Our vehicle plants bring parts to the line on standing carriers, moved by fork trucks that block the aisles. We want driverless vehicles that drive under a carrier, lift it and take it away.

1. Quantity: 150 a year. Build cost: aim for 40,000 dollars each.
2. Payload: 1,000 kg, centred, with its centre of mass up to 500 mm above the carrier's underside.
3. Carriers: legs 1,100 mm apart in the clear; flat underside 600 mm above the floor. A tapered collar hangs 20 mm below it. The collar seats on a locator 384 mm across by 358 mm along at the top, whose faces fall 39 mm in 52 across and 39 in 35 along.
4. Centre a carrier that stands 15 mm off either way. Raise it at least 50 mm off the floor within 8 s. It must stay up if power or the drive to the lift fails.
5. Length at most 1,650 mm. The empty vehicle turns on the spot in a 1,900 mm aisle.
6. Empty mass at most 600 kg, for our goods lift.
7. Laden speed at least 1.1 m/s; laden stop from full speed within 1 m.
8. Dry indoor floors, level, with dips up to 12 mm deep.
9. Eight hours' running a day on 48 V, with at most 2,750 W of rated motor power. Charging is without contacts, at our 3 kW floor pads, in about an hour of stops a day. The pads need a 250 mm square receiver 25 to 35 mm above the floor.
10. People walk in the same aisles: ISO 3691-4 applies. It must detect people on every side and overhanging objects ahead.
11. It reads our floor codes at its own centre, with a reader lens 95 to 105 mm up.
12. Staff can push it clear after a fault, and change a worn drive tyre without a workshop.

**Design reasoning**

**What the carrier leaves me**

The collar's lower edge is 580 mm up, so everything must pass below that. I put the locator's top at 565 and the deck at 500. With 100 mm of stroke the locator reaches 665, which lifts the carrier 65 mm off the floor. The collar's mouth is 27 mm wider than the locator's top on each side across, and 18 mm along. That is the capture range.

The payload weighs 9.8 kN and the moving deck about 1 kN, so the lift carries 10.8 kN. At a design mass of 450 kg the laden vehicle weighs 14.2 kN.

**Turning in 1.9 m**

A steered wheel in front with a fixed axle 475 mm behind the centre would swing the front corner round a 2.5 m circle. Two driven wheels on the vehicle's centre line across turn it about its own middle. The rounded cover corners then sweep 1,671 mm. Four swivel casters, at 650 x 950 mm, carry the load.

**Keeping the drive wheels on the floor**

Six wheels fixed to a stiff chassis would leave a drive wheel hanging over a dip. Each drive wheel therefore sits on a trailing rocker of 20 mm S355, 200 mm behind its pivot, and follows the floor 15 mm up and down. A spring 350 mm from the pivot presses with 835 N (9.6 N/mm x 87 mm). The tyre bears 835 x 350/200 plus about 225 N of its own unit, or 1.7 kN, laden or empty. Twice the spring force would put 6.3 kN on the tyres against 4.4 kN of empty vehicle and lift it off its casters.

The tyre runs 75 mm outside the rocker's middle. Its bushes stand 45 mm apart in a 60 mm sleeve and take 1.7 x 75/45 = 2.8 kN each from that overhang. The wheel's axle runs in two 32008 taper bearings, with the tyre's centre 5 mm beyond the outer one, so the gearbox shaft carries torque only.

**Driving and stopping**

Rolling at 2% takes 285 N, and 0.5 m/s² takes another 725 N. That is 50 Nm a wheel. A 1 kW, 3.2 Nm servo through 25:1 gives 3.2 x 25 x 0.9 = 72 Nm. At 3,000 rpm the 200 mm wheel runs 1.25 m/s.

Braking unloads a trailing rocker: with the pivot 80 mm up and 200 mm ahead, each newton takes 0.4 N off the tyre. At a grip of 0.5 that leaves 1.7/1.2 = 1.4 kN on each. The two then brake with 1.4 kN, or 1.0 m/s². From 1.25 m/s the stop would take 0.8 m and leave little of the 1 m for response. The drives are therefore set to hold the vehicle to 1.1 m/s, laden or empty, and the stop takes 0.6 m. The payload's centre is then 1,165 mm up, and the pitching moment is about 1.3 kNm. The front casters touch the floor 437 mm ahead of the centre, so (14.2 - 3.4) x 0.437 = 4.7 kNm holds the vehicle down.

**Lifting from a low start**

Four upright screws would do it, but each needs its own bearings, brake and drive. Two scissor units, 750 mm apart, need two screws. The 400 mm arms start at 20 degrees, where a full load makes each ball screw pull 10.8/2 x cot 20 = 15 kN. Starting at 15 degrees would save height and cost 20 kN.

One 750 W motor turns both screws through a 20:1 reducer and two toothed belts. A motor for each screw would add a reducer and a drive, and would need electronic synchronising. The motor's 2.4 Nm gives about 49 kN at the nuts, against the 30 kN needed.

If a belt breaks, 15 kN turns its screw back with 11 Nm. Each screw has its own 20 Nm spring brake, and an encoder that shows the fault.

The arms are 15 x 50 mm S355. At the centre bore, bending and thrust together give about 78 MPa. The foot pins of 42CrMo4 overhang 9.25 mm to the arm's middle and see 46 MPa. The centre ties of C45 see more, about 81 MPa, because the arms pull them opposite ways 16.75 mm apart. Four 30 mm posts in acetal bushes take side loads. With the deck up they still fill the whole bush.

**Deck and locator**

The load reaches the 8 mm deck 196 mm inside the lift rails: 4.9 kN x 196 mm = 960 Nm. A bare plate would be soft there, so three 34 mm ribs run along it. The locator is a hollow A356 sand casting, because its slopes, ribs and bolt bosses would take many welded pieces. Apart from four holes that hold it on the mill, only its underside is machined. Photoelectric sensors in the deck switch at 80 mm. A seated carrier lies 67 mm above them, and one still on the floor 102 mm while the deck is down.

**Sheet steel at 150 a year**

Press tools for covers this size would not pay at this volume and price. Chassis, covers and bumper are laser cut, folded and welded: S235, mostly 3 to 10 mm, for chassis and bumper, 2 mm DC01 for covers. The large corner radii are rolled. Blocks, hubs and pins are milled or turned from bar. Motors, gearboxes, ball screws, casters, bellows and most electronics are bought.

**Seeing people between carrier legs**

Two scanners on opposite corners could look all round, but a carrier's leg shades whatever stands behind it. Four scanners, one at each corner, give every side two viewpoints. They look out through a 33 mm slot between bumper and covers. A depth camera on the lift's fixed rim watches for overhangs, and the code reader hangs over the vehicle's centre.

**Power and leads**

The 60 Ah pack holds 2.9 kWh. If the vehicle averages 600 W, eight hours take 4.8 kWh, and the missing 1.9 kWh needs about 40 minutes on a pad. Refilling the pack for the next day takes about another hour. The receiver hangs 28 mm above the floor.

Leads lie in lidded ducts along the webs, across the shelves and under the bulkhead lips, and none passes through a belt's loop. The deck sensors' leads ride in small energy chains.

**Building and servicing**

The chassis is welded, drilled, reamed and painted first. Then come casters, rockers, electrics and harness. The lift units are built on a bench and bolted in on dowels. Motor, belts, rim, bellows, deck and camera follow, then battery, bumper corners, wheels, side skirts, the rest of the bumper and covers.

For a tyre, the side cover, side bumper and side skirt come off, that side is jacked up, and the wheel leaves sideways on six bolts. Two props hold the deck up for work beneath it.

**Check against the brief**

1. Cost: not costed; the parts list must be priced against the 40,000 dollars before release. Cut and folded sheet, one lift motor and bought units serve it.
2. Payload: met on an even floor, at about 3 kN a caster against 7.5 kN rated. Over a dip, two diagonal casters can carry it all: (14.2 - 3.4)/2 = 5.4 kN each, and (14.2 - 2.8)/2 = 5.7 kN in a full stop. With a drive wheel in a dip as well, one reaches about 6.0 kN, and 6.0 + 1.5/2 = 6.8 kN at the 600 kg allowed. That is inside the rating, but to be tested. Casters with 30 mm wheels, rated at 6 kN, would fall 0.8 kN short. These have 38 mm wheels, which swivel about 5 mm clear of the webs and wells; bigger ones would need new seats and wells.
3. Carrier fit: met. The locator has the 384 x 358 mm top and the slopes asked for. Width is 988 mm over the side screws, with 15 mm under the collar, or 3 mm where the carrier's legs stand in 12 mm dips.
4. Centring: the 18 mm range covers 15 and leaves 3 for the vehicle's own error; sliding under load is to be tested. Lift: met, 65 mm, and full stroke in 5.9 s at 17 mm/s. Holding: met, 20 Nm against 11.
5. Length: met, 1,500 mm over the rear stop buttons. Turning: met, 1,671 mm.
6. Mass: met at 450 kg. Adding up the pieces suggests about 514, still inside 600. Two diagonal casters then carry 5.7 kN each over a dip and 6.0 in a full stop, and a drive wheel in a dip takes one to 6.3, against 7.5 rated. To be weighed.
7. Speed: met, 1.1 m/s, just what is asked. Stopping: at the 514 kg in point 6 the tyres brake at 1.4/1.51 = 0.93 m/s², and 1.1²/(2 x 0.93) = 0.65 m leaves 0.35 m for response and for poorer grip in a dip; to be tested.
8. Dips: met, 15 mm of travel. At its end the tyre load falls to 1.25 kN, and grip with it.
9. Voltage, motor power (2,750 W) and receiver height: met. Eight hours: open. At 600 W a day's charging takes 4.8/3 = 1.6 hours, more than the hour of stops. The buyer must say whether the vehicle may also stand on a pad after its shift, and the 600 W is to be measured.
10. ISO 3691-4 and detection: not shown. The risk assessment, the safety functions' performance levels and the scanner fields are to be worked out before release, and detection then tested on every side and ahead.
11. Code reader: met as drawn, lens at 103 mm against 105 at most. Welds and casters can use up those 2 mm, so its height is to be measured at assembly and the reader shimmed down if need be.
12. Pushing: to be tested with power, missed without it. A key frees the wheel brakes, but they need power. With a flat pack, a supply must first be plugged into the service socket; lowering the deck needs it too. Before release, the wheel motors' brakes must also get a hand release that is worked from outside, cuts the drives' power as the key does, and springs back. How its pull reaches both motors while their rockers swing is to be worked out, and so is the room for it: the motors end 8 mm from the code reader. Tyre change: the wheel comes off with a jack and hand tools, but a new tyre has to be pressed onto its hub. It is met only with a spare wheel on site, so one, with its tyre pressed on, is delivered to each plant. It fits either side.

The model doesn't yet have the hand release that point 12 requires.

Other trade-offs: the wheel and caster wells are open to the floor, which suits dry halls only. A battery change needs the rear cover and rear bumper off, and a belt change needs the bellows unscrewed.

design.py (build123d, millimetres) builds the pieces and their assembly, and ends with product, the parts list, where each made piece names the folder of its shop programs. Its other words: bodies: what moves as one, the first standing still; joins: how the copies of a body hold; joints: a tree, each at 0 in the pose drawn; stops: copies that meet at the end of a range; loops: pins that close a linkage; couples: gears, screws, belts and cables; rolls: how it runs on the floor; springs: their two ends; cables: drawn only; order: each copy with the way it comes from, and how far; show: about six seconds of the product at work; along: threaded on before the wire is fixed; slings: cloth or cord fast to two bodies; carries: the load of its use; yearly: how many are made in a year; spec: the ratings, loads, sizes and flows of such a product; drives: what moves each axis; tools: tool points with their payload. Part 1 of 5:

FILE: design.py
"""Underride lifting AMR: four casters, two drive wheels on sprung rockers and a 1,000 kg scissor deck. Front is -y; left and right as seen from the front."""
import math

from build123d import *


X, Y, Z, NX, NY, NZ = (1, 0, 0), (0, 1, 0), (0, 0, 1), (-1, 0, 0), (0, -1, 0), (0, 0, -1)
BOTH = (-1, 1)
UP, DOWN = (Align.CENTER, Align.CENTER, Align.MIN), (Align.CENTER, Align.CENTER, Align.MAX)
CUT = Mode.SUBTRACT
lead_in, tight = 0.5, 0.04  # the chamfer at the mouth of a seat; a press fit's interference
PITCH = {3: 0.5, 4: 0.7, 5: 0.8, 6: 1, 8: 1.25, 10: 1.5, 12: 1.75, 16: 2, 20: 2.5}  # ISO 261
CLEAR = {3: 3.4, 4: 4.5, 5: 5.5, 6: 6.6, 8: 9, 10: 11, 12: 13.5}  # ISO 273
edge_break = 0.3  # on the sheets' cut edges that a hand meets
wide_hole, clinch_hole = 10, 5.4  # for M8 where welded parts meet; for an M4 clinch nut


def at(x, y, z, way=Z, across=None):
    """A place whose z points along way."""
    return Location(Plane((x, y, z), x_dir=across, z_dir=way))


def turned_over(places):
    return [place * Rot(180, 0, 0) for place in places]


def ring_of(d, count, start=0, z=0, way=Z):
    """Places on a bolt circle."""
    return [at(d / 2 * math.cos(a), d / 2 * math.sin(a), z, way) for a in (math.radians(start + 360 * k / count) for k in range(count))]


def on(frames, places):
    """Every place in every frame."""
    return [frame * place for frame in frames for place in places]


def sunk(places, depth):
    """The same places, further down their own axes."""
    return [place * Pos(0, 0, -depth) for place in places]


# ---- Covers and bumper
body_x, body_y, corner_r = 490, 710, 70  # half width, half length
cover_t, cover_z0, cover_z1 = 2, 180, 328
seam_x, seam_y, seam = 224, 345, 2
band_x, band_t, band_z0, band_z1 = 480, 3, 85, 147
scoop, scoop_w, scoop_t, scoop_run = 13, 16, 15, 32  # the bevel under each scanner: 45 degrees
notch_w, notch_h = 35, 24
lock_z, lock_d, lock_x, lock_y, side_lock_y = 300, 18, 248, 370, 210
rear_lock_x = 196
cup_d, cup_h, cup_floor = 24, 15, 3
lamp_x, lamp_z, lamp_w, lamp_h = 328, 266, 130, 26
lens_w, lens_h, lens_t, lens_boss, lamp_pitch, lamp_gap, lamp_board_t, stud_foot = 160, 34, 3.5, 2.5, 146, 6, 2, 5.5
stop_x, stop_z, stop_hole, stop_disc, stop_head = 358, 214, 22.3, 56, 34  # hole: IEC 60947-5-1
reset_y, reset_z, reset_hole = 431, 241, 19.2
inset_w, inset_h, inset_t, inset_z, inset_pitch = 150, 75, 2, 275, 76
nose_x, nose_y, nose_z0, nose_z1 = 160, 755, 186, 228  # the sloping panel rises at 45 degrees from nose_z1
nose_top_y = nose_y - (cover_z1 - nose_z1)
panel_l, panel_edge = 139, 9
bar_x, bar_z, bar_t = 120, 260, 6
long_standoff, short_standoff, standoff_d, standoff_thread, standoff_hole = 93, 73, 16, 14, 8.3
pad_z, pad_y = 210, 500  # rubber pads behind the covers' lower edges

# ---- Chassis
pan_x, pan_y, pan_z = 460, 610, 40
pan_t, skirt_z, pan_gap, pan_edge, pit_x, pit_y = 3, 100, 70, 438, 252, 200  # the pan's two halves leave the motors and the wheel wells open
skirt_foot, skirt_screws_y, skirt_screw_z, skirt_hole = 20, (310, 332), 91, 8  # the bumper hides the side skirts' screws
tab_y0, tab_y1, tab_z0 = 298, 385, 55
frame_x, frame_y, wall_t, wall_r, lip_w = 400, 600, 5, 6, 50
floor_z = pan_z + pan_t
web_x, web_t, rib_y, sill_z, caster_sill_z = 205, 4, 245, 132, 156
shelf_x, shelf_y, shelf_z, shelf_t = 196, frame_y - wall_t, 251, 10
ledge_t, ledge_w, ledge_x0, ledge_x1, ledge_y0, ledge_y1 = 8, 48, 196, 300, 125, 395
ledge_z = band_z1 - band_t
window_y, window_z, window_w, window_h = 147, 278, 88, 46  # cable windows of the side frames
port_x, port_z = 306, 281  # cable windows of the bulkheads
end_window_y, end_window_z, end_window = 480, 290, (150, 40)  # the reset buttons' leads take two of these in the side frames
sheet_t, tunnel_y, tunnel_z, hatch_x, hatch_w, hatch_h = 3, 80, 190, 105, 106, 56  # the hood over the wheel motors and its cable windows
eye_y, eye_z, eye_t, eye_hole = 590, 270, 10, 22  # for slings and a tow rope, behind the corner covers
scanner_x, scanner_y, scanner_d = body_x - 10 - corner_r, body_y - corner_r, 80
scanner_z, scanner_w = 108, 96
caster_x, caster_y = 325, 475
caster_h, caster_d, caster_trail, caster_sweep, seat_t = 165, 125, 38, 114, 10

# ---- Drive wheels, each drawn along its axle from the rocker's outer face
wheel_d, wheel_w, track = 200, 60, 750
axle_z = wheel_d / 2
rocker_x, rocker_t, rocker_arm, pivot_z, rocker_swing = 310, 20, 200, 80, 4.3  # the wheel rises and falls 15
rocker_mid, pivot_drop = rocker_x - rocker_t / 2, axle_z - pivot_z
lug_t, pin_d, bush_d, bush_flange, keeper_r = 10, 25, 28, 1.5, 19  # bush seats 28 H7, ISO 3547
sleeve_l, sleeve_d, sleeve_thread = 60, 42, 40  # the sleeve spreads the bushes against the wheel's overhang
lug_gap = sleeve_l + 2 * bush_flange + 1
boss_r, eye_r, tail_l, bump_h = 66, 36, 120, 60
spring_y, spring_d, spring_wire, spring_coils, spring_free, spring_l = 150, 56, 6, 11, 225, 138  # 9.6 N/mm and 835 N: each tyre bears 1.7 kN, empty or laden
spring_z = shelf_z - shelf_t - spring_l
collar_d, collar_wall, collar_h = 70, 6, 12
droop_d, droop_wall, droop_l, droop_hole, droop_pad, droop_h, droop_washer = 16, 2.5, 188, 24, 34, 13, 3  # the rod through the spring, which ends the wheel's fall
droop_bore = 15.5  # the rubber ring is stretched over the rod
caster_l, caster_w = 135, 110  # the caster's plate
gear_spigot, gear_pcd, gear_shaft, gear_l, wheel_ratio = 80, 100, 25, 100, 25
motor_w, motor_spigot, motor_pcd, motor_shaft, wheel_motor_l, lift_motor_l = 80, 70, 90, 19, 160, 145  # 80 mm servo flange
taper_bore, taper_d, taper_w, taper_in, taper_out = 40, 68, 19, 4, 60  # two 32008 between these faces
housing_flange, hub_face, hub_pilot, wheel_pcd, rim_d = 12, 85, 80, 62, 160
key_w, keyway_top, axle_pitch, axle_end, cone_seat = 8, gear_shaft / 2 + 3.3, 1.5, -11, 40.02
tyre_z = track / 2 - rocker_x - wheel_w / 2
hub_top = tyre_z + wheel_w + 3  # a shoulder backs the tyre's band

# ---- Deck, bellows and docking frame
deck_x, deck_y, deck_z, rim_h = 400, 600, 500, 44
deck_t, rim_t, deck_ribs_x, deck_rib_l, deck_rib_h = 8, 6, (-140, 0, 140), 570, 34
flange_x, flange_y, flange_t, flange_r, waist_x, waist_y = 412, 622, 4, 20, 235, 607
rim_z = cover_z1 + flange_t
end_screws, side_screws = (-378, -127, 127, 378), (-575, -345, -115, 115, 345, 575)
end_rivets, side_rivets = (-293, -235, 235, 293), range(-510, 511, 170)
bellows_z0, bellows_z1, folds, fold_depth, lap_w, lap_depth = 381, 451, 10, 14, 35, 4
cuff_h, cuff_t, cuff_holes, cuff_slot = 37, 3, 27, 6
cuff_nut_w, cuff_nut_h, cuff_float, cage_t, cage_play = 8, 4, 2, 1, 0.5  # DIN 557 M5 nuts, each free to slide 2 either way along its strip
unit_y, group_x, group_pcd, post_x, post_hole = 375, 185, 60, 343, 30
sensor_y, sensor_hole = 484, 35
dock_x, dock_y, dock_r, dock_shoulder, dock_h = 245, 215, 20, 26, 65
ridge_x, ridge_y, ridge_w, dock_ledge, dock_ledge_w = 192, 179, 6, 35, 21
dock_ribs_x, dock_ribs_y = (-156, -78, 0, 78, 156), (-150, -75, 0, 75, 150)
dock_bolt_x, dock_bolt_y, dock_bolt_side, dock_wall, dock_hollow, dock_stock, dowel_press, dowel_slip = 190, 177, 90, 7, 46, 3, 11.97, 12.03
dowel_slot, dowel_depth = 3, 19  # of each pair of dowels one stands in a hole and one in a slot
camera_y, camera_z, camera_w, camera_h, camera_pitch = 663, 443, 90, 25, 45  # RealSense D435
plate_x, plate_z0, plate_z1 = 137, 343, 421
plate_t, mount_t = 5, 3
mount_x, mount_y, mount_z0, hood_x, guard_x, guard_y = 108, 661, 368, 80, 70, 645
mount_holes = ((105, 386), (80, 391))
mount_z1 = camera_z - camera_h / 2 - 0.5
camera_lead, camera_lead_x, plug_hole = (88, -614), 64, 16  # the hole passes a USB-C plug

# ---- Lift: two scissor units across the vehicle
stroke, arm_l, arm_w, arm_t, pin_rise, pin_h, lift_plate_t = 100, 400, 50, 15, 137, 40, 12
base_z = shelf_z + lift_plate_t
low_z, high_z = base_z + pin_h, base_z + pin_h + pin_rise
rail_z = high_z + pin_h
arm_angle = math.asin(pin_rise / arm_l)
arm_turn = math.degrees(math.asin((pin_rise + stroke) / arm_l) - arm_angle)
fixed_x = -165
slide_x = fixed_x + arm_l * math.cos(arm_angle)
nut_travel = slide_x - fixed_x - math.sqrt(arm_l ** 2 - (pin_rise + stroke) ** 2)
cross_x, cross_z = (fixed_x + slide_x) / 2, (low_z + high_z) / 2
block_y, play, pin_thread, pin_cap_t, brace_s = 60, 0.25, 16, 6, 90
pin_seat, foot_seat, stub_d, groove_d, groove_w, set_screw_l = 32, 44, 25.05, 21, 6, 12  # stub pins 25 t6, each with a groove for its keeper
layer = arm_t + bush_flange
inner_y = block_y + play + bush_flange
outer_y = inner_y + layer + play
head_y = outer_y + arm_t + 2 * play
foot_y = block_y + layer + play  # the pivot block reaches out to the outer arms
roller_d, track_l, track_h, track_pitch = 50, 150, 77, 126
track_x, slot_l, overrun = slide_x - nut_travel / 2, 63, 10  # the deck can run 10 below its range and 6 above it
screw_d, screw_lead, nut_d, nut_pcd, nut_flange = 32, 5, 50, 65, 12  # DIN 69051
thrust_x, thrust_d, thrust_w, cap_t, cap_pcd = -222, 52, 15, 8, 64  # two 7205
block_front, carriage_back, carriage_front, upper_half = 25, 25, 35, 22
brake_x = fixed_x + block_front
brake_d, brake_l, brake_pcd, brake_hub = 100, 45, 88, (6, 36)  # the hub's ends, from the brake's mounting face
screw_end, encoder_x, encoder_d, encoder_bore = 266, 275, 40, 10  # the nut alone guides this end of the screw
column_d, column_bore, column_pcd, post_d, post_l = 65, 35, 50, 30, 170
guide_d, guide_l, guide_flange, guide_play = 45, 36, 4, 0.4
prop_w, prop_l, prop_x, prop_y = 40, 100, -330, 228
pulley_teeth, belt_pitch, belt_l, belt_w, pulley_w, pulley_bore = 25, 8, 960, 12, 20, 20  # 8MGT
pulley_r = pulley_teeth * belt_pitch / (2 * math.pi) - 0.8
belt_span = (belt_l - pulley_teeth * belt_pitch) / 2
lift_motor_z = low_z + math.sqrt(belt_span ** 2 - unit_y ** 2)
reducer_x, belt_x, lift_ratio, bracket_t, bracket_y, bracket_z = -226, (-271, -251), 20, 8, 66, 274
bracket_holes_x, bracket_screw_y, jack_y, jack_l = (-268, -314), 45, 20, 35
bracket_washer_t, bracket_nut_h = 2, 8.4  # ISO 7089 and ISO 4032 M10, over and under the bracket's foot
switch_y, switch_t, switch_half, switch_lead = head_y + pin_cap_t + 10, 3, 64, 17  # each switch sees the rim of the carriage pin's cap
relief_y, relief_h = 36, 1  # under the tips of the deck screws

# ---- Electrics
tray_t, tray_y, tray_z0, tray_z1, device_z, outer_slot = 4, 338, 227, 325, 276, 282
guard_half, guard_reach, guard_z = 130, 478, 220  # each tray's splash lip over the tyre
board_w, board_h, board_t, board_gap, board_edge, clinch_d = 100, 84, 1.6, 6, 5, 4.2
coil_y, coil_w, coil_z = -410, 250, 28
battery_y, drawer_x, door_z, door_top, tongue_x = 335, 175, 218, 241, 30  # the battery slides out to the rear on its tray
door_window_x, door_window_z = 115, 186
service_x0, service_x1, service_z, service_h = -45, 180, 283, 78  # the hand controls, behind a window of the rear cover
service_y, service_mid = frame_y + short_standoff, (service_x0 + service_x1) / 2
socket_x, key_x, key_pitch, isolator_x, knob_hole = 5, 58, 38, 118, 41
strap_w, strap_t, strap_r, strap_tail = 25, 3, 20, 65  # the earth strap's tail drags on the floor
duct_t, duct_sill, duct_slot, duct_pitch, lid_t, lid_h, lid_barb = 2, 5, 8, 20, 1.5, 7.5, 0.6  # slotted wiring duct, EN 50085-2-3
spine_z, lip_y = 228, frame_y - 32  # the middles of the ducts on the webs and under the bulkheads' lips
chain_y, chain_z, chain_drop, chain_r, chain_w, chain_h, chain_end = 512, 425, 55, 38, 16, 12, 25  # an energy chain hangs under each load sensor
chain_boss, chain_holes = 5, (7, 18)

# ---- Frames of the things that repeat
HALF_TURN = [Location(), Rot(0, 0, 180)]
QUARTERS = [(sx, sy) for sy in BOTH for sx in BOTH]
MODULES = [at(s * rocker_x, 0, axle_z, (s, 0, 0), (0, s, 0)) for s in BOTH]
UNITS = [Pos(0, s * unit_y, 0) for s in BOTH]
SPINDLES = [at(0, s * unit_y, low_z, X, Y) for s in BOTH]
LIFT_DRIVE = at(reducer_x, 0, lift_motor_z, NX, Z)
CASTERS = [Pos(sx * caster_x, sy * caster_y, 0) for sx, sy in QUARTERS]
SCANNERS = [Pos(sx * scanner_x, sy * scanner_y, scanner_z) * Rot(0, 0, {(1, 1): 0, (-1, 1): 90, (-1, -1): 180, (1, -1): 270}[sx, sy]) for sx, sy in QUARTERS]
LAMPS = [at(sx * lamp_x, sy * (body_y - cover_t), lamp_z, (0, -sy, 0), (sx, 0, 0)) for sx, sy in QUARTERS]
STOPS = [at(sx * stop_x, sy * body_y, stop_z, (0, sy, 0), X) for sx, sy in QUARTERS]
RESETS = on(HALF_TURN, [at(body_x, -reset_y, reset_z, X, Y)])
SLOPE = at(0, -nose_y, nose_z1, (0, -1, 1), X)
CUFFS = [Pos(0, 0, bellows_z0) * Rot(180, 0, 0), Pos(0, 0, bellows_z1)]
KEYS = [at(key_x, service_y + wall_t, service_z + s * key_pitch / 2, Y, X) for s in BOTH]
BOARD = at(frame_x + tray_t + board_gap, outer_slot + 2, device_z, X, Y)


def flat(sx, sy, z, t):
    """A flat piece drawn for the quarter +x, +y, lying on z in any quarter: turned over where that quarter is its mirror."""
    return at(0, 0, z if sx == sy else z + t, (0, 0, sx * sy), (sx, 0, 0))


def on_tray(side, y, turn=0):
    return at(side * (frame_x + tray_t), y, device_z, (side, 0, 0), (0, side, 0)) * Rot(0, 0, turn)


def on_web(side, y, z):
    return at(side * web_x, y, z, (-side, 0, 0), Y)


# Bought boxes: length, width and height of the case, pitch of the screws in its ears, screw size, and where each is mounted
BOXES = {
    "Servo drive": ((86, 74, 68), (60, 84), 4, [on_tray(-1, -45), on_tray(-1, 45, 180), on_tray(-1, -outer_slot, 180)]),
    "Converter": ((86, 74, 68), (60, 84), 4, [on_tray(-1, outer_slot)]),
    "Computer": ((176, 74, 58), (150, 84), 4, [on_tray(1, 0)]),
    "Radio": ((86, 74, 46), (60, 84), 4, [on_tray(1, -outer_slot)]),
    "Safety controller": ((196, 60, 45), (170, 74), 5, [at(rocker_mid, 0, shelf_z, Z, Y)]),
    "Network switch": ((124, 54, 35), (80, 66), 5, [Pos(330, 232, shelf_z)]),
    "Brake module": ((100, 54, 35), (80, 66), 5, [Pos(330, -232, shelf_z)]),
    "Junction box": ((176, 50, 30), (150, 60), 5, [Pos(-rocker_mid, s * 513, shelf_z) for s in BOTH]),
    "Battery": ((340, 440, 165), (280, 466), 6, [Pos(0, battery_y, floor_z + sheet_t)]),
    "Charger": ((270, 110, 70), (230, 124), 5, [on_web(1, -400, 122)]),
    "Contactor": ((56, 56, 65), (40, 70), 5, [on_web(-1, -495, 122), on_web(-1, -390, 122)]),
    "Busbar": ((190, 70, 45), (160, 84), 5, [at(0, -frame_y, 232, NY, X)]),
    "Fuse": ((110, 44, 45), (80, 56), 5, [at(-door_window_x, frame_y, 278, Y, NX)]),
    "Isolator": ((66, 44, 34), (50, 56), 4, [at(isolator_x, service_y, service_z, NY, X)]),
    "Service socket": ((50, 44, 34), (36, 56), 4, [at(socket_x, service_y, service_z, NY, X)]),
    "Code camera": ((44, 50, 80), (28, 62), 4, [at(0, 0, tunnel_z - sheet_t, NZ, X)]),
    "Loudspeaker": ((50, 44, 40), (26, 56), 5, [at(262, frame_y, 224, Y, Z)]),
}
ear_t = 3


def ear_screws(name, frames=None):
    _, (a, b), _, places = BOXES[name]
    return on(frames or places, [at(sx * a / 2, sy * b / 2, ear_t) for sx, sy in QUARTERS])


# Wiring ducts: length, width and height, where each is mounted, its screws along its length, and the fingers broken out of either wall where leads leave
DUCTS = {
    "Front cross duct": ((768, 80, 40), at(0, -window_y, shelf_z, Z, X), (-370, -230, 230, 370), ((9, 10, 11, 13, 28, 33, 34, 35, 36, 37), (9, 10, 12, 13, 15, 16, 18, 24, 32, 33, 35, 36, 37))),
    "Rear cross duct": ((768, 80, 40), at(0, window_y, shelf_z, Z, X), (-370, -230, 230, 370), ((9, 10, 11, 22, 25, 27, 31, 32, 35, 36, 37), (9, 10, 11, 31, 32, 34, 36))),
    "Left duct": ((1008, 25, 60), on_web(-1, 0, spine_z), (-480, -300, -100, 100, 300, 480), ((0, 5), (0, 13, 14, 15, 19, 28, 29, 34, 35, 41, 49))),
    "Right duct": ((1008, 25, 60), on_web(1, 0, spine_z), (-480, -300, -100, 100, 300, 480), ((0, 13, 14, 15, 21, 29, 35, 37), (9,))),
    "Front duct": ((408, 40, 25), at(0, -lip_y, cover_z1 - wall_t, NZ, X), (-180, -60, 60, 180), ((6, 18, 19), ())),
    "Rear duct": ((408, 40, 25), at(0, lip_y, cover_z1 - wall_t, NZ, X), (-180, -60, 60, 180), ((), (13,))),
}


def duct_screws(*names):
    return [DUCTS[name][1] * Pos(u, 0, duct_t) for name in names for u in DUCTS[name][2]]


# ---- Where the screws stand: z points out of the work
caster_screws = [at(sx * 52.5, sy * 40, caster_h - 6, NZ) for sx, sy in QUARTERS]  # plate 135 x 110, holes 105 x 80
scanner_screws = [at(x, y, -wall_t, NZ) for x, y in ((26, -18), (26, 26), (-18, 26))]
seat_screws = [at(scanner_x + x, scanner_y + y, wall_t) for x, y in ((26, -18), (26, 26), (-18, 26))]
end_band_screws = [at(s * 210, -frame_y - 32, band_z1) for s in BOTH]
side_band_screws = [at(frame_x + 32, s * 200, band_z1) for s in BOTH]
corner_band_screws = [(270, frame_y + 32), (frame_x + 32, 372)]
corner_locks = [place for sx, sy in QUARTERS for place in (at(sx * lock_x, sy * body_y, lock_z, (0, sy, 0)), at(sx * body_x, sy * lock_y, lock_z, (sx, 0, 0)))]
side_locks = [at(sx * body_x, sy * side_lock_y, lock_z, (sx, 0, 0)) for sx in (1, -1) for sy in BOTH]
rear_locks = [at(s * rear_lock_x, body_y, lock_z, Y) for s in BOTH]
locks = corner_locks + side_locks + rear_locks
bar_screws = [at(s * bar_x, -frame_y - short_standoff - bar_t, bar_z, NY) for s in BOTH]
service_screws = [at(x, service_y + wall_t, service_z, Y) for x in (service_x0 + 12, service_x1 - 12)]
rear_pads = [at(s * rear_lock_x, body_y, pad_z, Y) for s in BOTH]
side_pads = [at(sx * body_x, sy * y, pad_z, (sx, 0, 0)) for sx, sy in QUARTERS for y in (side_lock_y, pad_y)]
long_standoffs = sunk(corner_locks[::2] + rear_locks + rear_pads, body_y - frame_y)
short_standoffs = sunk(corner_locks[1::2] + side_locks + side_pads, body_x - frame_x) + sunk(bar_screws, short_standoff + bar_t) + sunk(service_screws, short_standoff + wall_t)
panel_screws = on([SLOPE], [at(s * (nose_x - panel_edge), y, 0) for s in BOTH for y in (panel_edge + 3, panel_l - panel_edge)])
inset_screws = [at(body_x + inset_t, s * inset_pitch / 2, inset_z, X) for s in BOTH]
lamp_studs = [at(s * lamp_pitch / 2, 0, 0) for s in BOTH]
flange_screws = [at(x, -lip_y, rim_z) for x in (-300, 0, 300)]
tray_screws = [at(frame_x + tray_t, y, z, X) for y, z in ((-215, 270), (215, 270), (-147, 316), (147, 316))]
board_screws = [at(sx * (board_w / 2 - board_edge), sy * (board_h / 2 - board_edge), board_t) for sx, sy in QUARTERS]
coil_screws = [at(sx * (coil_w / 2 + 14), coil_y + sy * 100, floor_z + 4) for sx, sy in QUARTERS]
battery_studs = sunk(ear_screws("Battery"), ear_t + sheet_t)
door_screws = [at(s * 130, frame_y + sheet_t, door_z + 12, Y) for s in BOTH]
earth_screw = at(240, pan_y + strap_t, 72, Y)
skirt_screws = [at(pan_x, s * y, skirt_screw_z, X) for s in BOTH for y in skirt_screws_y]
chain_seat = chain_h / 2 + chain_boss + sheet_t
chain_screws = [at(x, -chain_y, chain_z - z, way) for x, way in ((-2 * chain_r - chain_seat, NX), (chain_seat, X)) for z in chain_holes]
springs = [Pos(s * rocker_mid, spring_y, spring_z) for s in BOTH]
droop_screws = [at(s * rocker_mid, spring_y, shelf_z - shelf_t - droop_l - droop_washer, NZ) for s in BOTH]
rocker_pins = [at(s * (rocker_mid + lug_gap / 2 + lug_t), -rocker_arm, pivot_z, (s, 0, 0), Z) for s in BOTH]
gear_screws, motor_screws = ring_of(gear_pcd, 4, 45, housing_flange), ring_of(motor_pcd, 4, 45, -10, NZ)
wheel_bolts = ring_of(wheel_pcd, 6, 0, hub_top)
base_screws = [at(sx * 285, sy * 80, base_z) for sx, sy in QUARTERS]
base_dowels = [at(s * 270, 64, shelf_z - shelf_t) for s in BOTH]
pivot_screws = [at(fixed_x + x, s * 44, shelf_z, NZ) for x in (-42, 10) for s in BOTH]
top_screws = [at(fixed_x, s * 46, deck_z - deck_t) for s in BOTH]
brake_screws = ring_of(brake_pcd, 4, 45, brake_x + brake_l)
encoder_screws = [at(encoder_x + 10, s * 27, base_z + 1) for s in BOTH]
prop_screws = [at(prop_x, s * prop_y, shelf_z + sheet_t) for s in BOTH]
low_track_screws = [at(track_x + u * track_pitch / 2, s * (outer_y + arm_t / 2), shelf_z, NZ) for s in BOTH for u in BOTH]
high_track_screws = [at(track_x + u * track_pitch / 2, s * (inner_y + arm_t / 2), deck_z - deck_t) for s in BOTH for u in BOTH]
column_screws = on([Pos(s * post_x, 0, 0) for s in BOTH], ring_of(column_pcd, 4, 45, shelf_z, NZ))
post_screws = [at(s * post_x, 0, deck_z - deck_t) for s in BOTH]
deck_screws = on([Pos(s * group_x, 0, 0) for s in BOTH], ring_of(group_pcd, 4, 0, deck_z))
switch_screws = [at(track_x + s * 27, switch_y + 20, base_z + switch_t) for s in BOTH]
switches = [at(x, switch_y + switch_t, low_z, Y, X) for x in (slide_x + switch_lead, slide_x - nut_travel - switch_lead)]
nut_screws = ring_of(nut_pcd, 2, 0) + ring_of(nut_pcd, 4, 45)
cap_screws = ring_of(cap_pcd, 4, 45, thrust_x - cap_t, NZ)
bracket_screws = [at(x, s * bracket_screw_y, shelf_z - shelf_t, NZ) for x in bracket_holes_x for s in BOTH]
jacking_screws = [at(x, s * jack_y, shelf_z + jack_l) for x in bracket_holes_x for s in BOTH]
reducer_screws = ring_of(gear_pcd, 4, 45, bracket_t)
dock_bolts = [at(sx * x, sy * y, deck_z - deck_t, NZ) for x, y in ((dock_bolt_x, dock_bolt_side), (dock_bolt_side, dock_bolt_y)) for sx, sy in QUARTERS]
dock_dowels = [at(s * dock_bolt_x, 0, deck_z - deck_t) for s in BOTH]
mount_screws = [at(s * x, -deck_y - plate_t - mount_t, z, NY) for x, z in mount_holes for s in BOTH]
camera_screws = [at(s * camera_pitch / 2, camera_h + cover_t - camera_y, camera_z, Y) for s in BOTH]
camera_port = at(camera_lead_x, camera_h / 2 - camera_y + 2, mount_z1)
camera_plate_screws = [at(x, -deck_y - plate_t, rim_z + rim_h / 2, NY) for x in end_screws[1:3]]


def round_deck(xs, ys, z, inset=0):
    """Places along the deck's four sides."""
    return [at(x, s * (deck_y - inset), z, (0, s, 0)) for s in BOTH for x in xs] + [at(s * (deck_x - inset), y, z, (s, 0, 0)) for s in BOTH for y in ys]


low_rim_screws = [p for k, p in enumerate(round_deck(end_screws, side_screws, rim_z + rim_h / 2)) if k not in (1, 2)]
high_rim_screws = round_deck(end_screws, side_screws, deck_z - rim_h / 2)


# ---- Features, each made inside a BuildPart
def block(x0, x1, y0, y1, z0, z1, mode=Mode.ADD):
    with Locations(((x0 + x1) / 2, (y0 + y1) / 2, (z0 + z1) / 2)):
        Box(abs(x1 - x0), abs(y1 - y0), abs(z1 - z0), mode=mode)


def rod(d, z0, z1, mode=Mode.ADD):
    with Locations((0, 0, min(z0, z1))):
        Cylinder(d / 2, abs(z1 - z0), align=UP, mode=mode)


def drill(places, d, depth):
    with Locations(*places):
        Cylinder(d / 2, depth, align=DOWN, mode=CUT)


def seat(places, d, depth):
    """A bore with a lead-in."""
    drill(places, d, depth)
    with Locations(*places):
        Cone(d / 2, d / 2 + lead_in, lead_in, align=DOWN, mode=CUT)


def tap(places, d, depth):
    """A blind thread, with its core hole drilled on."""
    drill(places, d, depth)
    drill(places, round(d - PITCH[d], 1), depth + 2.5 * PITCH[d])


def sink(places, d, depth):
    """A seat for an ISO 10642 screw."""
    drill(places, CLEAR[d], depth)
    with Locations(*places):
        Cone(0.5 * d, 1.12 * d, 0.62 * d, align=DOWN, mode=CUT)


def outline(points, plane=Plane.XY):
    """A sketch through points (x, y), or (x, y, radius) where a corner is rounded."""
    with BuildSketch() as sketch:
        Polygon(*(p[:2] for p in points), align=None)
        for x, y, r in (p for p in points if len(p) == 3):
            fillet(sketch.vertices().sort_by_distance((x, y, 0))[0], r)
    face = sketch.face()
    return plane * (face if face.normal_at().Z > 0 else -face)


def folded(points, t, r, plane):
    """The section of bent sheet, t thick about this middle line, with inner radius r."""
    with BuildSketch() as sketch:
        with BuildLine():
            FilletPolyline(*points, radius=r + t / 2)
        trace(line_width=t)
    return plane * sketch.sketch


def slots(places, length, d, depth):
    """Each lies along its place's x."""
    with BuildSketch(*(Plane(place) for place in places)) as sketch:
        SlotCenterToCenter(length, d)
    extrude(sketch.sketch, -depth, mode=CUT)


def window(u, v, w, h, r, plane):
    with BuildSketch(plane) as sketch:
        with Locations((u, v)):
            RectangleRounded(w, h, r)
    return sketch.sketch


def broken(points, size=0.5):
    """A turned section (radius, z), given anticlockwise, with its square outer edges chamfered; a third number is that corner's own chamfer."""
    out = []
    for a, b, c in zip(points[-1:] + points[:-1], points, points[1:] + points[:1]):
        u, v = Vector(a[0] - b[0], a[1] - b[1]).normalized(), Vector(c[0] - b[0], c[1] - b[1]).normalized()
        edge = b[2] if len(b) == 3 else size
        cut = b[0] > 0 and edge > 0 and u.cross(v).Z < -0.99
        out += [(b[0] + edge * w.X, b[1] + edge * w.Y) for w in (u, v)] if cut else [b[:2]]
    return out


def spin(points):
    revolve(outline(points, Plane.XZ), Axis.Z)


def deburred(blank, t, open_hole=0, welded=lambda point: False):
    """A piece of sheet t thick with its cut edges broken; welded seams stay square, and so do round holes, but for those of the diameter open_hole."""
    with BuildPart() as piece:
        add(blank)
        sides = {}
        for face in piece.faces():
            for edge in face.edges():
                sides.setdefault(edge, []).append(face.normal_at(edge @ 0.5))
        square = [edge for edge, normals in sides.items() if normals[0].dot(normals[-1]) < 0.5 and abs(edge.length - t) > 0.01 and not welded(edge @ 0.5)]
        chamfer([edge for edge in square if not edge.is_closed or abs(2 * edge.radius - open_hole) < 0.01], edge_break)
    return piece.part


def mirrored(part):
    with BuildPart() as other:
        add(mirror(part, Plane.YZ, mode=Mode.PRIVATE))
    return other.part


# ---- Covers: 2 mm steel, drawn from the vehicle's centre
def corner_wall(reset):
    with BuildPart() as wall:
        x, y = body_x - cover_t / 2, body_y - cover_t / 2
        extrude(folded([(seam_x + seam / 2, -y), (x, -y), (x, -seam_y - seam / 2)], cover_t, corner_r - cover_t, Plane.XY.offset(cover_z0)), cover_z1 - cover_t - cover_z0, dir=Z)
        face = Plane.XZ.offset(body_y)
        extrude(window(lamp_x, lamp_z, lamp_w + 0.6, lamp_h + 0.6, 5.3, face), -cover_t, mode=CUT)
        extrude(window(seam_x, cover_z0, 2 * notch_w, 2 * notch_h, 6, face), -cover_t, mode=CUT)
        drill([STOPS[1]], stop_hole, cover_t)
        drill(corner_locks[2:4], lock_d, cover_t)
        if reset:
            drill(RESETS[:1], reset_hole, cover_t)
    return wall.part


def top_seam(point):
    return point.Z > cover_z1 - 2 * cover_t


def make_right_corner_wall():
    return deburred(corner_wall(reset=True), cover_t, lock_d, welded=top_seam)


def make_left_corner_wall():
    return mirrored(deburred(corner_wall(reset=False), cover_t, lock_d, welded=top_seam))


def corner_top_blank():
    with BuildPart() as top:
        x0, y0 = seam_x + seam / 2, seam_y + seam / 2
        extrude(outline([(x0, frame_y + 2), (frame_x + 2, frame_y + 2, 3), (frame_x + 2, y0), (body_x, y0), (body_x, body_y, corner_r), (x0, body_y)]), cover_t)
    return top.part


def make_corner_top():
    return deburred(corner_top_blank(), cover_t)


def side_cover_blank():
    with BuildPart() as cover:
        x, z = body_x - cover_t / 2, cover_z1 - cover_t / 2
        extrude(folded([(x, cover_z0), (x, z), (frame_x + 2, z)], cover_t, cover_t, Plane.XZ), seam_y - seam / 2, both=True)
        drill(side_locks[:2], lock_d, cover_t)
        drill(sunk(inset_screws, inset_t), clinch_hole, cover_t)
        for y, w in ((0, 60), (-57, 22), (57, 22)):  # openings behind the radio window
            extrude(window(y, inset_z, w, inset_h - 18, 4, Plane.YZ.offset(body_x)), -cover_t, mode=CUT)
    return cover.part


def make_side_cover():
    return deburred(side_cover_blank(), cover_t, lock_d)


def make_radio_window():
    with BuildPart() as inset:
        extrude(window(0, 0, inset_w, inset_h, 5, Plane.XY), inset_t)
        drill([at(s * inset_pitch / 2, 0, inset_t) for s in BOTH], CLEAR[4], inset_t)
    return inset.part


def end_cover():
    y, z = body_y - cover_t / 2, cover_z1 - cover_t / 2
    extrude(folded([(-y, cover_z0), (-y, z), (-frame_y - 2, z)], cover_t, cover_t, Plane.YZ), seam_x - seam / 2, both=True)


def front_cover_blank():
    with BuildPart() as cover:
        end_cover()
        block(-nose_x - cover_t, nose_x + cover_t, -body_y, -nose_top_y, cover_z0, cover_z1, CUT)
        extrude(window(camera_lead[0], -frame_y, 18, 43, 6, Plane.XY.offset(cover_z1)), -cover_t, mode=CUT)  # an open notch for the camera's lead
    return cover.part


def make_front_cover():
    return deburred(front_cover_blank(), cover_t)


def rear_cover_blank():
    with BuildPart() as cover:
        end_cover()
        drill(on(HALF_TURN[1:], rear_locks), lock_d, cover_t)
        extrude(window(-service_mid, service_z, service_x1 - service_x0 - 42, service_h - 6, 8, Plane.XZ.offset(body_y)), -cover_t, mode=CUT)
    return cover.part


def make_rear_cover():
    return deburred(rear_cover_blank(), cover_t, lock_d)


def make_nose_cheek():
    with BuildPart() as cheek:
        back = -frame_y - short_standoff + 8
        extrude(outline([(-nose_y, nose_z0), (-body_y + 10, nose_z0), (back, bar_z - 20), (-nose_top_y, lock_z), (-nose_top_y, cover_z1), (-body_y, cover_z1, 2 * cover_t),
                         (-body_y, nose_z1 + nose_y - body_y), (-nose_y, nose_z1)], Plane.YZ), cover_t)
    return cheek.part


def nose_blank():
    """The front of the wedge, and the frame that the sloping panel lies on."""
    with BuildPart() as nose:
        y, z, run = -nose_y + cover_t / 2, nose_z1 + cover_t / 2 - 1.5 * cover_t * math.sqrt(2), (panel_l + 0.5) / math.sqrt(2)
        extrude(folded([(y, nose_z0), (y, z), (y + run, z + run)], cover_t, cover_t, Plane.YZ), nose_x, both=True)
        extrude(window(0, panel_l / 2 + 1, 2 * nose_x - 40, panel_l - 38, 8, Plane(SLOPE)), -3 * cover_t, mode=CUT)
        drill(panel_screws, clinch_hole, 2 * cover_t)
    return nose.part


def make_nose():
    return deburred(nose_blank(), cover_t, welded=lambda point: abs(point.X) > nose_x - 1)


def sloping_panel_blank():
    with BuildPart() as panel:
        extrude(window(0, (panel_l + 2) / 2, 2 * nose_x - 1, panel_l - 2, 2, Plane.XY), -cover_t)
        drill(on([SLOPE.inverse()], panel_screws), CLEAR[4], cover_t)
    return panel.part


def make_sloping_panel():
    return deburred(sloping_panel_blank(), cover_t)


def make_nose_bar():
    with BuildPart() as bar:
        Box(2 * nose_x, 30, bar_t, align=DOWN)
        drill([at(s * bar_x, 0, 0) for s in BOTH], wide_hole, bar_t)
    return bar.part


cup_section = broken([(wide_hole / 2, -cup_h), (cup_d / 2, -cup_h), (cup_d / 2, 0, 0), (lock_d / 2, 0, 0), (lock_d / 2, cup_floor - cup_h), (wide_hole / 2, cup_floor - cup_h, 0)], 0.3)


def make_screw_cup():
    with BuildPart() as cup:
        spin(cup_section)
    return cup.part


def standoff_section(length):
    return broken([(0, -4), (4, -4), (4, 0), (standoff_d / 2, 0), (standoff_d / 2, length), (0, length)])


def standoff(length):
    with BuildPart() as post:
        spin(standoff_section(length))
        tap([Pos(0, 0, length)], 8, standoff_thread)
    return post.part


def make_long_standoff():
    return standoff(long_standoff)


def make_short_standoff():
    return standoff(short_standoff)


def make_lamp_lens():
    with BuildPart() as lens:
        extrude(window(0, 0, lens_w, lens_h, 4, Plane.XY), lens_t)
        extrude(window(0, 0, lamp_w, lamp_h, 5, Plane.XY), -lens_boss)
        drill(sunk(lamp_studs, -lens_t), stud_foot, lens_t)
    return lens.part


# ---- Bumper: 3 mm steel
def end_bumper_blank():
    with BuildPart() as band:
        y, z = body_y - band_t / 2, band_z1 - band_t / 2
        extrude(folded([(-y, band_z0), (-y, z), (-frame_y - 8, z)], band_t, band_t, Plane.YZ), seam_x - seam / 2, both=True)
        drill(end_band_screws, wide_hole, band_t)
    return band.part


def make_end_bumper():
    return deburred(end_bumper_blank(), band_t)


def side_bumper_blank():
    with BuildPart() as band:
        x, z = band_x - band_t / 2, band_z1 - band_t / 2
        extrude(folded([(x, band_z0), (x, z), (frame_x + 8, z)], band_t, band_t, Plane.XZ), seam_y - seam / 2, both=True)
        extrude(window(frame_x, 0, 34, wheel_d + 16, 6, Plane.XY.offset(band_z1)), -band_t, mode=CUT)  # room for the tyre
        drill(side_band_screws, wide_hole, band_t)
    return band.part


def make_side_bumper():
    return deburred(side_bumper_blank(), band_t)


def right_bumper_wall_blank():
    with BuildPart() as wall:
        x, y = band_x - band_t / 2, body_y - band_t / 2
        extrude(folded([(seam_x + seam / 2, -y), (x, -y), (x, -seam_y - seam / 2)], band_t, corner_r - band_t, Plane.XY.offset(band_z0)), ledge_z - band_z0, dir=Z)
        block(scanner_x - scoop_run, band_x, -body_y, scoop_run - scanner_y, band_z1 - scoop_t, band_z1, CUT)
    return wall.part


def make_right_bumper_wall():
    return deburred(right_bumper_wall_blank(), band_t, welded=lambda point: point.Z > band_z1 - scoop_t - 1)


def make_left_bumper_wall():
    return mirrored(make_right_bumper_wall())


def bumper_top_blank():
    with BuildPart() as top:
        x0, y0, eye = seam_x + seam / 2, seam_y + seam / 2, scanner_d / 2 + 3
        x1, y1 = scanner_x - scoop_run, scanner_y - scoop_run
        notch = [(ledge_x1, frame_y + 8), (ledge_x1, frame_y + 26, 6), (scanner_x - eye, frame_y + 26, 6)]  # for the scanner's leads
        extrude(outline([(x0, frame_y + 8), *notch, (scanner_x - eye, scanner_y + eye, 6), (scanner_x + eye, scanner_y + eye, eye), (scanner_x + eye, scanner_y - eye, 6),
                         (frame_x + 8, scanner_y - eye), (frame_x + 8, y0), (band_x, y0), (band_x, y1), (band_x - scoop_w, y1), (band_x - scoop_w, body_y - scoop_w, corner_r - scoop_w),
                         (x1, body_y - scoop_w), (x1, body_y), (x0, body_y)]), band_t)
        drill([at(x, y, band_t) for x, y in corner_band_screws], wide_hole, band_t)
    return top.part


def make_bumper_top():
    return deburred(bumper_top_blank(), band_t)


def bevel_edge(inset):
    return [(corner_r - inset, -scoop_run), (corner_r - inset, corner_r - inset, corner_r - inset), (-scoop_run, corner_r - inset)]


def bevel_blank():
    return outline(bevel_edge(0) + bevel_edge(scoop_w)[::-1])


def make_corner_bevel():
    """Drawn about the scanner's axis."""
    with BuildPart() as bevel:
        extrude(bevel_blank(), scoop_t)
        rim = [e for e in bevel.edges().group_by(Axis.Z)[-1] if max(e.center().X, e.center().Y) > corner_r - 0.1 or (e.geom_type == GeomType.CIRCLE and e.radius > corner_r - 0.1)]
        chamfer(rim, scoop)
    return bevel.part


# ---- The lift's outside
def lift_flange_blank():
    with BuildPart() as flange:
        half = [(waist_x - 4, waist_y), (waist_x + 4, flange_y, 4), (flange_x, flange_y, flange_r)]
        half += [(p[0], -p[1], *p[2:]) for p in half[::-1]]
        extrude(outline(half + [(-p[0], *p[1:]) for p in half[::-1]]), flange_t)
        extrude(window(0, 0, 2 * (deck_x - 20), 2 * (frame_y - lip_w), 15, Plane.XY), flange_t, mode=CUT)
        drill(on([Pos(0, 0, -cover_z1)], on(HALF_TURN, flange_screws)), CLEAR[5], flange_t)
    return flange.part


def make_lift_flange():
    return deburred(lift_flange_blank(), flange_t)


def rim_bar(length, holes):
    with BuildPart() as bar:
        Box(length, rim_h, rim_t, align=DOWN)
        sink([at(x, 0, 0) for x in holes], 5, rim_t)
    return bar.part


def end_rim_blank():
    return rim_bar(2 * deck_x, end_screws)


def make_end_rim():
    return deburred(end_rim_blank(), rim_t, welded=lambda point: point.Z < -rim_t / 2)


def side_rim_blank():
    return rim_bar(2 * (deck_y - rim_t), side_screws)


def make_side_rim():
    return deburred(side_rim_blank(), rim_t, welded=lambda point: point.Z < -rim_t / 2 or abs(point.Y) < rim_h / 4)


def make_deck_plate():
    with BuildPart() as deck:
        Box(2 * (deck_x - rim_t), 2 * (deck_y - rim_t), deck_t, align=DOWN)
        top = [Pos(0, 0, -deck_z)]
        sink(on(top, on(UNITS, deck_screws)), 10, deck_t)
        seat([at(sx * post_x, sy * unit_y, 0) for sx, sy in QUARTERS], post_hole, deck_t)
        seat([at(0, s * sensor_y, 0) for s in BOTH], sensor_hole, deck_t)
        drill(on(top, dock_bolts), CLEAR[12], deck_t)
        drill(on(top, sunk(dock_dowels, -deck_t)), dowel_press, deck_t)
    return deck.part


def make_deck_rib():
    with BuildPart() as rib:
        extrude(outline([(-deck_rib_l / 2, 0), (-deck_rib_l / 2, -10), (60 - deck_rib_l / 2, -deck_rib_h), (deck_rib_l / 2 - 60, -deck_rib_h), (deck_rib_l / 2, -10), (deck_rib_l / 2, 0)]), deck_t / 2, both=True)
    return rib.part


def make_sensor_seat():
    with BuildPart() as plate:
        extrude(window(0, 0, 70, 50, 5, Plane.XY), -wall_t)
        drill([Location()], 18, wall_t)  # M18 x 1
    return plate.part


def make_chain_hanger():
    """Hangs from the deck and holds the energy chain's moving end."""
    with BuildPart() as hanger:
        low, face = chain_z - chain_end - 3, Plane.YZ.offset(chain_screws[2].position.X)
        extrude(outline([(-chain_y - 13, low, 3), (13 - chain_y, low, 3), (-chain_y, deck_z - deck_t), (-chain_y - 45, deck_z - deck_t)], face), -sheet_t)
        drill(chain_screws[2:], CLEAR[4], sheet_t)
    return hanger.part


def make_chain_post():
    """Stands on the lift's flange and holds the chain's fixed end."""
    with BuildPart() as post:
        foot, face = lip_w - frame_y - 3, Plane.YZ.offset(chain_screws[0].position.X)
        extrude(outline([(foot - 30, rim_z), (foot, rim_z), (13 - chain_y, chain_z - chain_end - 3, 5), (13 - chain_y, chain_z, 3), (-chain_y - 28, chain_z, 5)], face), sheet_t)
        drill(chain_screws[:2], CLEAR[4], sheet_t)
    return post.part


def level(x, y, r, z):
    return window(0, 0, 2 * x, 2 * y, r, Plane.XY.offset(z))


well_x, well_y = ridge_x - ridge_w, ridge_y - ridge_w
throat_x, throat_y = well_x - dock_ledge_w, well_y - dock_ledge_w


def dock_body():
    """The docking frame's outside as cast, with draft, and with stock on its underside."""
    with BuildPart() as frame:
        loft([level(dock_x, dock_y, dock_r, -dock_stock), level(dock_x - 1, dock_y - 1, dock_r - 1, dock_shoulder), level(ridge_x, ridge_y, 8, dock_h)], ruled=True)
        fillet(frame.edges().group_by(Axis.Z)[2], 8)
        loft([level(throat_x - 1, throat_y - 1, 6, -dock_stock), level(throat_x, throat_y, 7, dock_ledge)], mode=CUT)
        loft([level(well_x - 1, well_y - 1, 4, dock_ledge), level(well_x, well_y, 5, dock_h)], mode=CUT)
        ribs = [Pos(u, 0) * Rot(0, 0, a) * Pos(well_y, 0) for a in (90, 270) for u in dock_ribs_x] + [Pos(0, v) * Rot(0, 0, a) * Pos(well_x, 0) for a in (0, 180) for v in dock_ribs_y]
        for rib in ribs:
            loft([rib * outline([(-reach, -w), (2, -w), (2, w), (-reach, w)], Plane.XY.offset(z)) for reach, w, z in ((dock_ledge_w - 1, 4, dock_ledge), (2, 3, dock_h - 2))])
    return frame.part


def dock_core():
    """The hollow under its slopes, which leaves a boss for each bolt and dowel."""
    w = dock_wall
    with BuildPart() as core:
        loft([level(dock_x - w, dock_y - w, dock_r - w, -dock_stock), level(dock_x - w - 1, dock_y - w - 1, dock_r - w - 1, dock_shoulder - 4), level(ridge_x + 12, ridge_y + 7, 14, dock_hollow)], ruled=True)
        fillet(core.edges().group_by(Axis.Z)[2], 6)
        loft([level(throat_x + w - 1, throat_y + w - 1, 12, -dock_stock), level(throat_x + w, throat_y + w, 13, dock_ledge - w)], mode=CUT)
        loft([level(well_x + w - 1, well_y + w - 1, 10, dock_ledge - w), level(well_x + w, well_y + w, 11, dock_hollow + 1)], mode=CUT)
        for p in (place.position for place in dock_bolts + dock_dowels):
            outward = Pos(p.X, p.Y) * Rot(0, 0, 90 - math.copysign(90, p.X) if abs(p.X) == dock_bolt_x else math.copysign(90, p.Y))
            loft([outward * window(-11, 0, 46 + 2 * k, 24 + 2 * k, 11 + k, Plane.XY.offset(z)) for k, z in ((0, -dock_stock), (1.5, dock_hollow + 1))], mode=CUT)
    return core.part


dock_holds = [at(sx * (well_x - 8), sy * 136, dock_ledge) for sx, sy in QUARTERS]  # screws hold the casting on the mill by these holes


def make_docking_frame():
    body, core = dock_body(), dock_core()
    with BuildPart() as frame:
        add(body)
        add(core, mode=CUT)
        split(bisect_by=Plane.XY)
        tap(on([Pos(0, 0, deck_t - deck_z)], dock_bolts), 12, 21)
        seat([at(-dock_bolt_x, 0, 0, NZ)], dowel_slip, dowel_depth)
        slots([at(dock_bolt_x, 0, 0, NZ, X)], dowel_slot, dowel_slip, dowel_depth)
        drill(dock_holds, CLEAR[5], dock_wall)
    return frame.part


def make_bellows():
    """The sides' cloth laps round each corner, where the folds are shallower."""
    with BuildPart() as bellows:
        outer, inner = [], []
        for k in range(2 * folds + 1):
            level_k = Plane.XY.offset(k * (bellows_z1 - bellows_z0) / (2 * folds))
            inset, lap = (rim_t, rim_t - 1) if k in (0, 2 * folds) else (3 + fold_depth * (k % 2), 2 + lap_depth * (k % 2))
            x, y = deck_x - inset, deck_y - inset
            half = [(deck_x - lap_w, y), (deck_x - lap_w, deck_y - lap), (x, deck_y - lap)]
            half += [(u, -v) for u, v in half[::-1]]
            outer.append(outline([(-u, v) for u, v in half] + half[::-1], level_k))
            inner.append(outline([(sx * (x - cuff_t), sy * (y - cuff_t)) for sx, sy in ((-1, -1), (1, -1), (1, 1), (-1, 1))], level_k))
        loft(outer, ruled=True)
        loft(inner, ruled=True, mode=CUT)
    return bellows.part


cuff_nuts = [at(*p.position, -Plane(p).z_dir, Plane(p).z_dir.cross(Vector(Z))) for p in round_deck(end_screws, side_screws, cuff_holes, rim_t + cuff_t)]

def make_bellows_frame():  # four strips with riveted nut cages, drawn as one ring
    """The countersunk screws centre themselves in the rim, so their nuts float behind slots."""
    length, width, depth = cuff_nut_w + 2 * cuff_float, cuff_nut_w + 2 * cage_play, cuff_nut_h + cage_play
    with BuildPart() as cuff:
        Box(2 * (deck_x - rim_t), 2 * (deck_y - rim_t), cuff_h, align=UP)
        Box(2 * (deck_x - rim_t - cuff_t), 2 * (deck_y - rim_t - cuff_t), cuff_h, align=UP, mode=CUT)
        with Locations(*cuff_nuts):
            Box(length + 2 * cage_t, width + 2 * cage_t, depth + cage_t, align=UP)
            Box(length, width, depth, align=UP, mode=CUT)
        slots(sunk(cuff_nuts, -depth - cage_t), 2 * cuff_float, cuff_slot, cuff_t + depth + cage_t)
    return cuff.part


def make_bellows_nut():
    with BuildPart() as nut:
        Box(cuff_nut_w, cuff_nut_w, cuff_nut_h, align=UP)
        rod(5, 0, cuff_nut_h, CUT)
    return nut.part


def make_bellows_rivet():
    with BuildPart() as rivet:
        spin([(0, 0), (2.3, 0), (2.3, 1.5), (1.2, 3), (0, 3)])
    return rivet.part


def make_camera_plate():
    with BuildPart() as plate:
        extrude(window(0, (plate_z0 + plate_z1) / 2, 2 * plate_x, plate_z1 - plate_z0, 3, Plane.XZ.offset(deck_y)), plate_t)
        drill(camera_plate_screws, CLEAR[5], plate_t)
        drill(sunk(mount_screws, mount_t), 4, plate_t)
    return plate.part


def make_camera_mount():
    with BuildPart() as mount:
        t, back = mount_t, -deck_y - plate_t
        extrude(folded([(-guard_y, mount_z0 + t / 2), (back - t / 2, mount_z0 + t / 2), (back - t / 2, mount_z1 - t / 2), (-mount_y, mount_z1 - t / 2)], t, t, Plane.YZ), mount_x + 6, both=True)
        for s in BOTH:
            block(s * guard_x, s * (mount_x + 6), -guard_y, back, mount_z0, mount_z0 + 3 * t, CUT)
            block(s * (mount_x - 3 * t), s * (mount_x + 6), -mount_y, back, mount_z1 - 3 * t, mount_z1, CUT)
            extrude(folded([(s * (mount_x - 3 * t), mount_z1 - t / 2), (s * (mount_x - t / 2), mount_z1 - t / 2), (s * (mount_x - t / 2), mount_z1 - 32)], t, t, Plane.XZ.offset(mount_y)), 34, dir=Y)
        drill(mount_screws, CLEAR[4], t)
        drill([camera_port], plug_hole, t)
    return mount.part


def make_camera_hood():
    with BuildPart() as hood:
        t, top, back = cover_t, camera_z + camera_h / 2 + 2 * cover_t, camera_h - camera_y
        x, z = hood_x - t / 2, top - t / 2
        extrude(folded([(-x, mount_z1), (-x, z), (x, z), (x, mount_z1)], t, t, Plane.XZ.offset(mount_y - 2)), mount_y - 2 + back - 2 * t, dir=Y)
        extrude(folded([(back - 2 * t, z), (back + t / 2, z), (back + t / 2, mount_z1)], t, t, Plane.YZ), hood_x - 3 * t, both=True)
        drill(camera_screws, CLEAR[3], t)
    return hood.part


# ---- Chassis: one weldment of cut and folded plate
def pan_half(s, pit):
    """The front (-1) or rear (1) half, with its skirts. The rockers go in from below and the wheels from the sides, between the two."""
    x, y, z, relief, joint = pan_x - pan_t / 2, pan_y - pan_t / 2, pan_z + pan_t / 2, 2.5 * pan_t, seam_y + seam / 2
    extrude(folded([(-x, skirt_z), (-x, z), (x, z), (x, skirt_z)], pan_t, pan_t, Plane.XZ.offset(-s * joint)), pan_y - relief - joint, dir=(0, s, 0))
    extrude(folded([(s * joint, z), (s * y, z), (s * y, skirt_z)], pan_t, pan_t, Plane.YZ), pan_x - relief, both=True)
    half = [(pan_edge, s * joint), (pan_edge, s * pit, 8), (pit_x, s * pit, 8), (pit_x, s * pan_gap, 8)]
    extrude(outline(half + [(-p[0], *p[1:]) for p in half[::-1]], Plane.XY.offset(pan_z)), pan_t)
    drill(sunk(CASTERS, -floor_z), 2 * caster_sweep, pan_t)


def floor_pan_blank():
    with BuildPart() as pan:
        pan_half(-1, rib_y - 6)
        extrude(window(0, coil_y, coil_w + 4, coil_w + 4, 12, Plane.XY.offset(pan_z)), pan_t, mode=CUT)
        drill(coil_screws, 4, 4 + pan_t)
    return pan.part


def make_floor_pan():
    return deburred(floor_pan_blank(), pan_t, 2 * caster_sweep)


def rear_floor_pan_blank():
    with BuildPart() as pan:
        pan_half(1, pit_y)
        block(-drawer_x - 7, drawer_x + 7, frame_y, pan_y, pan_z, skirt_z, CUT)
        drill([earth_screw], 4, strap_t + pan_t)
    return pan.part


def make_rear_floor_pan():
    return deburred(rear_floor_pan_blank(), pan_t, 2 * caster_sweep)


def side_skirt_blank():
    """It comes off, after the side cover and the side bumper, to let the drive wheel out."""
    with BuildPart() as skirt:
        x, z = pan_x - pan_t / 2, pan_z + pan_t / 2
        extrude(folded([(pan_x - skirt_foot, z), (x, z), (x, skirt_z)], pan_t, pan_t, Plane.XZ), seam_y - seam / 2, both=True)
        drill(skirt_screws, skirt_hole, pan_t)
    return skirt.part


def make_side_skirt():
    return deburred(side_skirt_blank(), pan_t)


def make_skirt_tab():
    """Welded behind the pan's skirt, across the seam."""
    with BuildPart() as tab:
        extrude(window((tab_y0 + tab_y1) / 2, (tab_z0 + skirt_z) / 2, tab_y1 - tab_y0, skirt_z - tab_z0, 3, Plane.YZ), wall_t / 2, both=True)
        drill([at(wall_t / 2, y, skirt_screw_z, X) for y in skirt_screws_y], 6, wall_t)
    return tab.part


def make_motor_hood():
    """Shuts the battery's and the charger's bays off from the floor, and carries the code camera."""
    with BuildPart() as hood:
        y, z, top = tunnel_y - sheet_t / 2, tunnel_z - sheet_t / 2, Plane.XY.offset(tunnel_z)
        extrude(folded([(-y, floor_z), (-y, z), (y, z), (y, floor_z)], sheet_t, sheet_t, Plane.YZ), web_x, both=True)
        block(-tongue_x - 0.5, tongue_x + 0.5, 0, tunnel_y, floor_z, floor_z + sheet_t + 1, CUT)
        for s in BOTH:
            extrude(window(s * hatch_x, 0, hatch_w, hatch_h, 12, top), -sheet_t, mode=CUT)
        drill([at(0, 0, tunnel_z)], 20, sheet_t)
        drill(ear_screws("Code camera"), 4, ear_t + sheet_t)
    return hood.part


def make_battery_tray():
    """A drawer: its tongue enters the motor hood, and its door is screwed to the rear bulkhead."""
    with BuildPart() as drawer:
        y, z, front = frame_y + sheet_t / 2, floor_z + sheet_t / 2, tunnel_y + 3
        extrude(folded([(front, z), (y, z), (y, door_top)], sheet_t, sheet_t, Plane.YZ), drawer_x, both=True)
        half = [(tongue_x, front), (tongue_x, front - 8), (tongue_x - 5, front - 12)]
        extrude(outline(half + [(-u, v) for u, v in half[::-1]], Plane.XY.offset(floor_z)), sheet_t)
        extrude(window(0, battery_y, 230, 380, 20, Plane.XY.offset(floor_z)), sheet_t, mode=CUT)
        for s in BOTH:
            extrude(window(s * door_window_x, door_window_z, hatch_w, hatch_h, 12, Plane.XZ.offset(-frame_y)), -sheet_t, mode=CUT)
        drill(turned_over(battery_studs), 6, sheet_t)
        drill(door_screws, CLEAR[6], sheet_t)
    return drawer.part
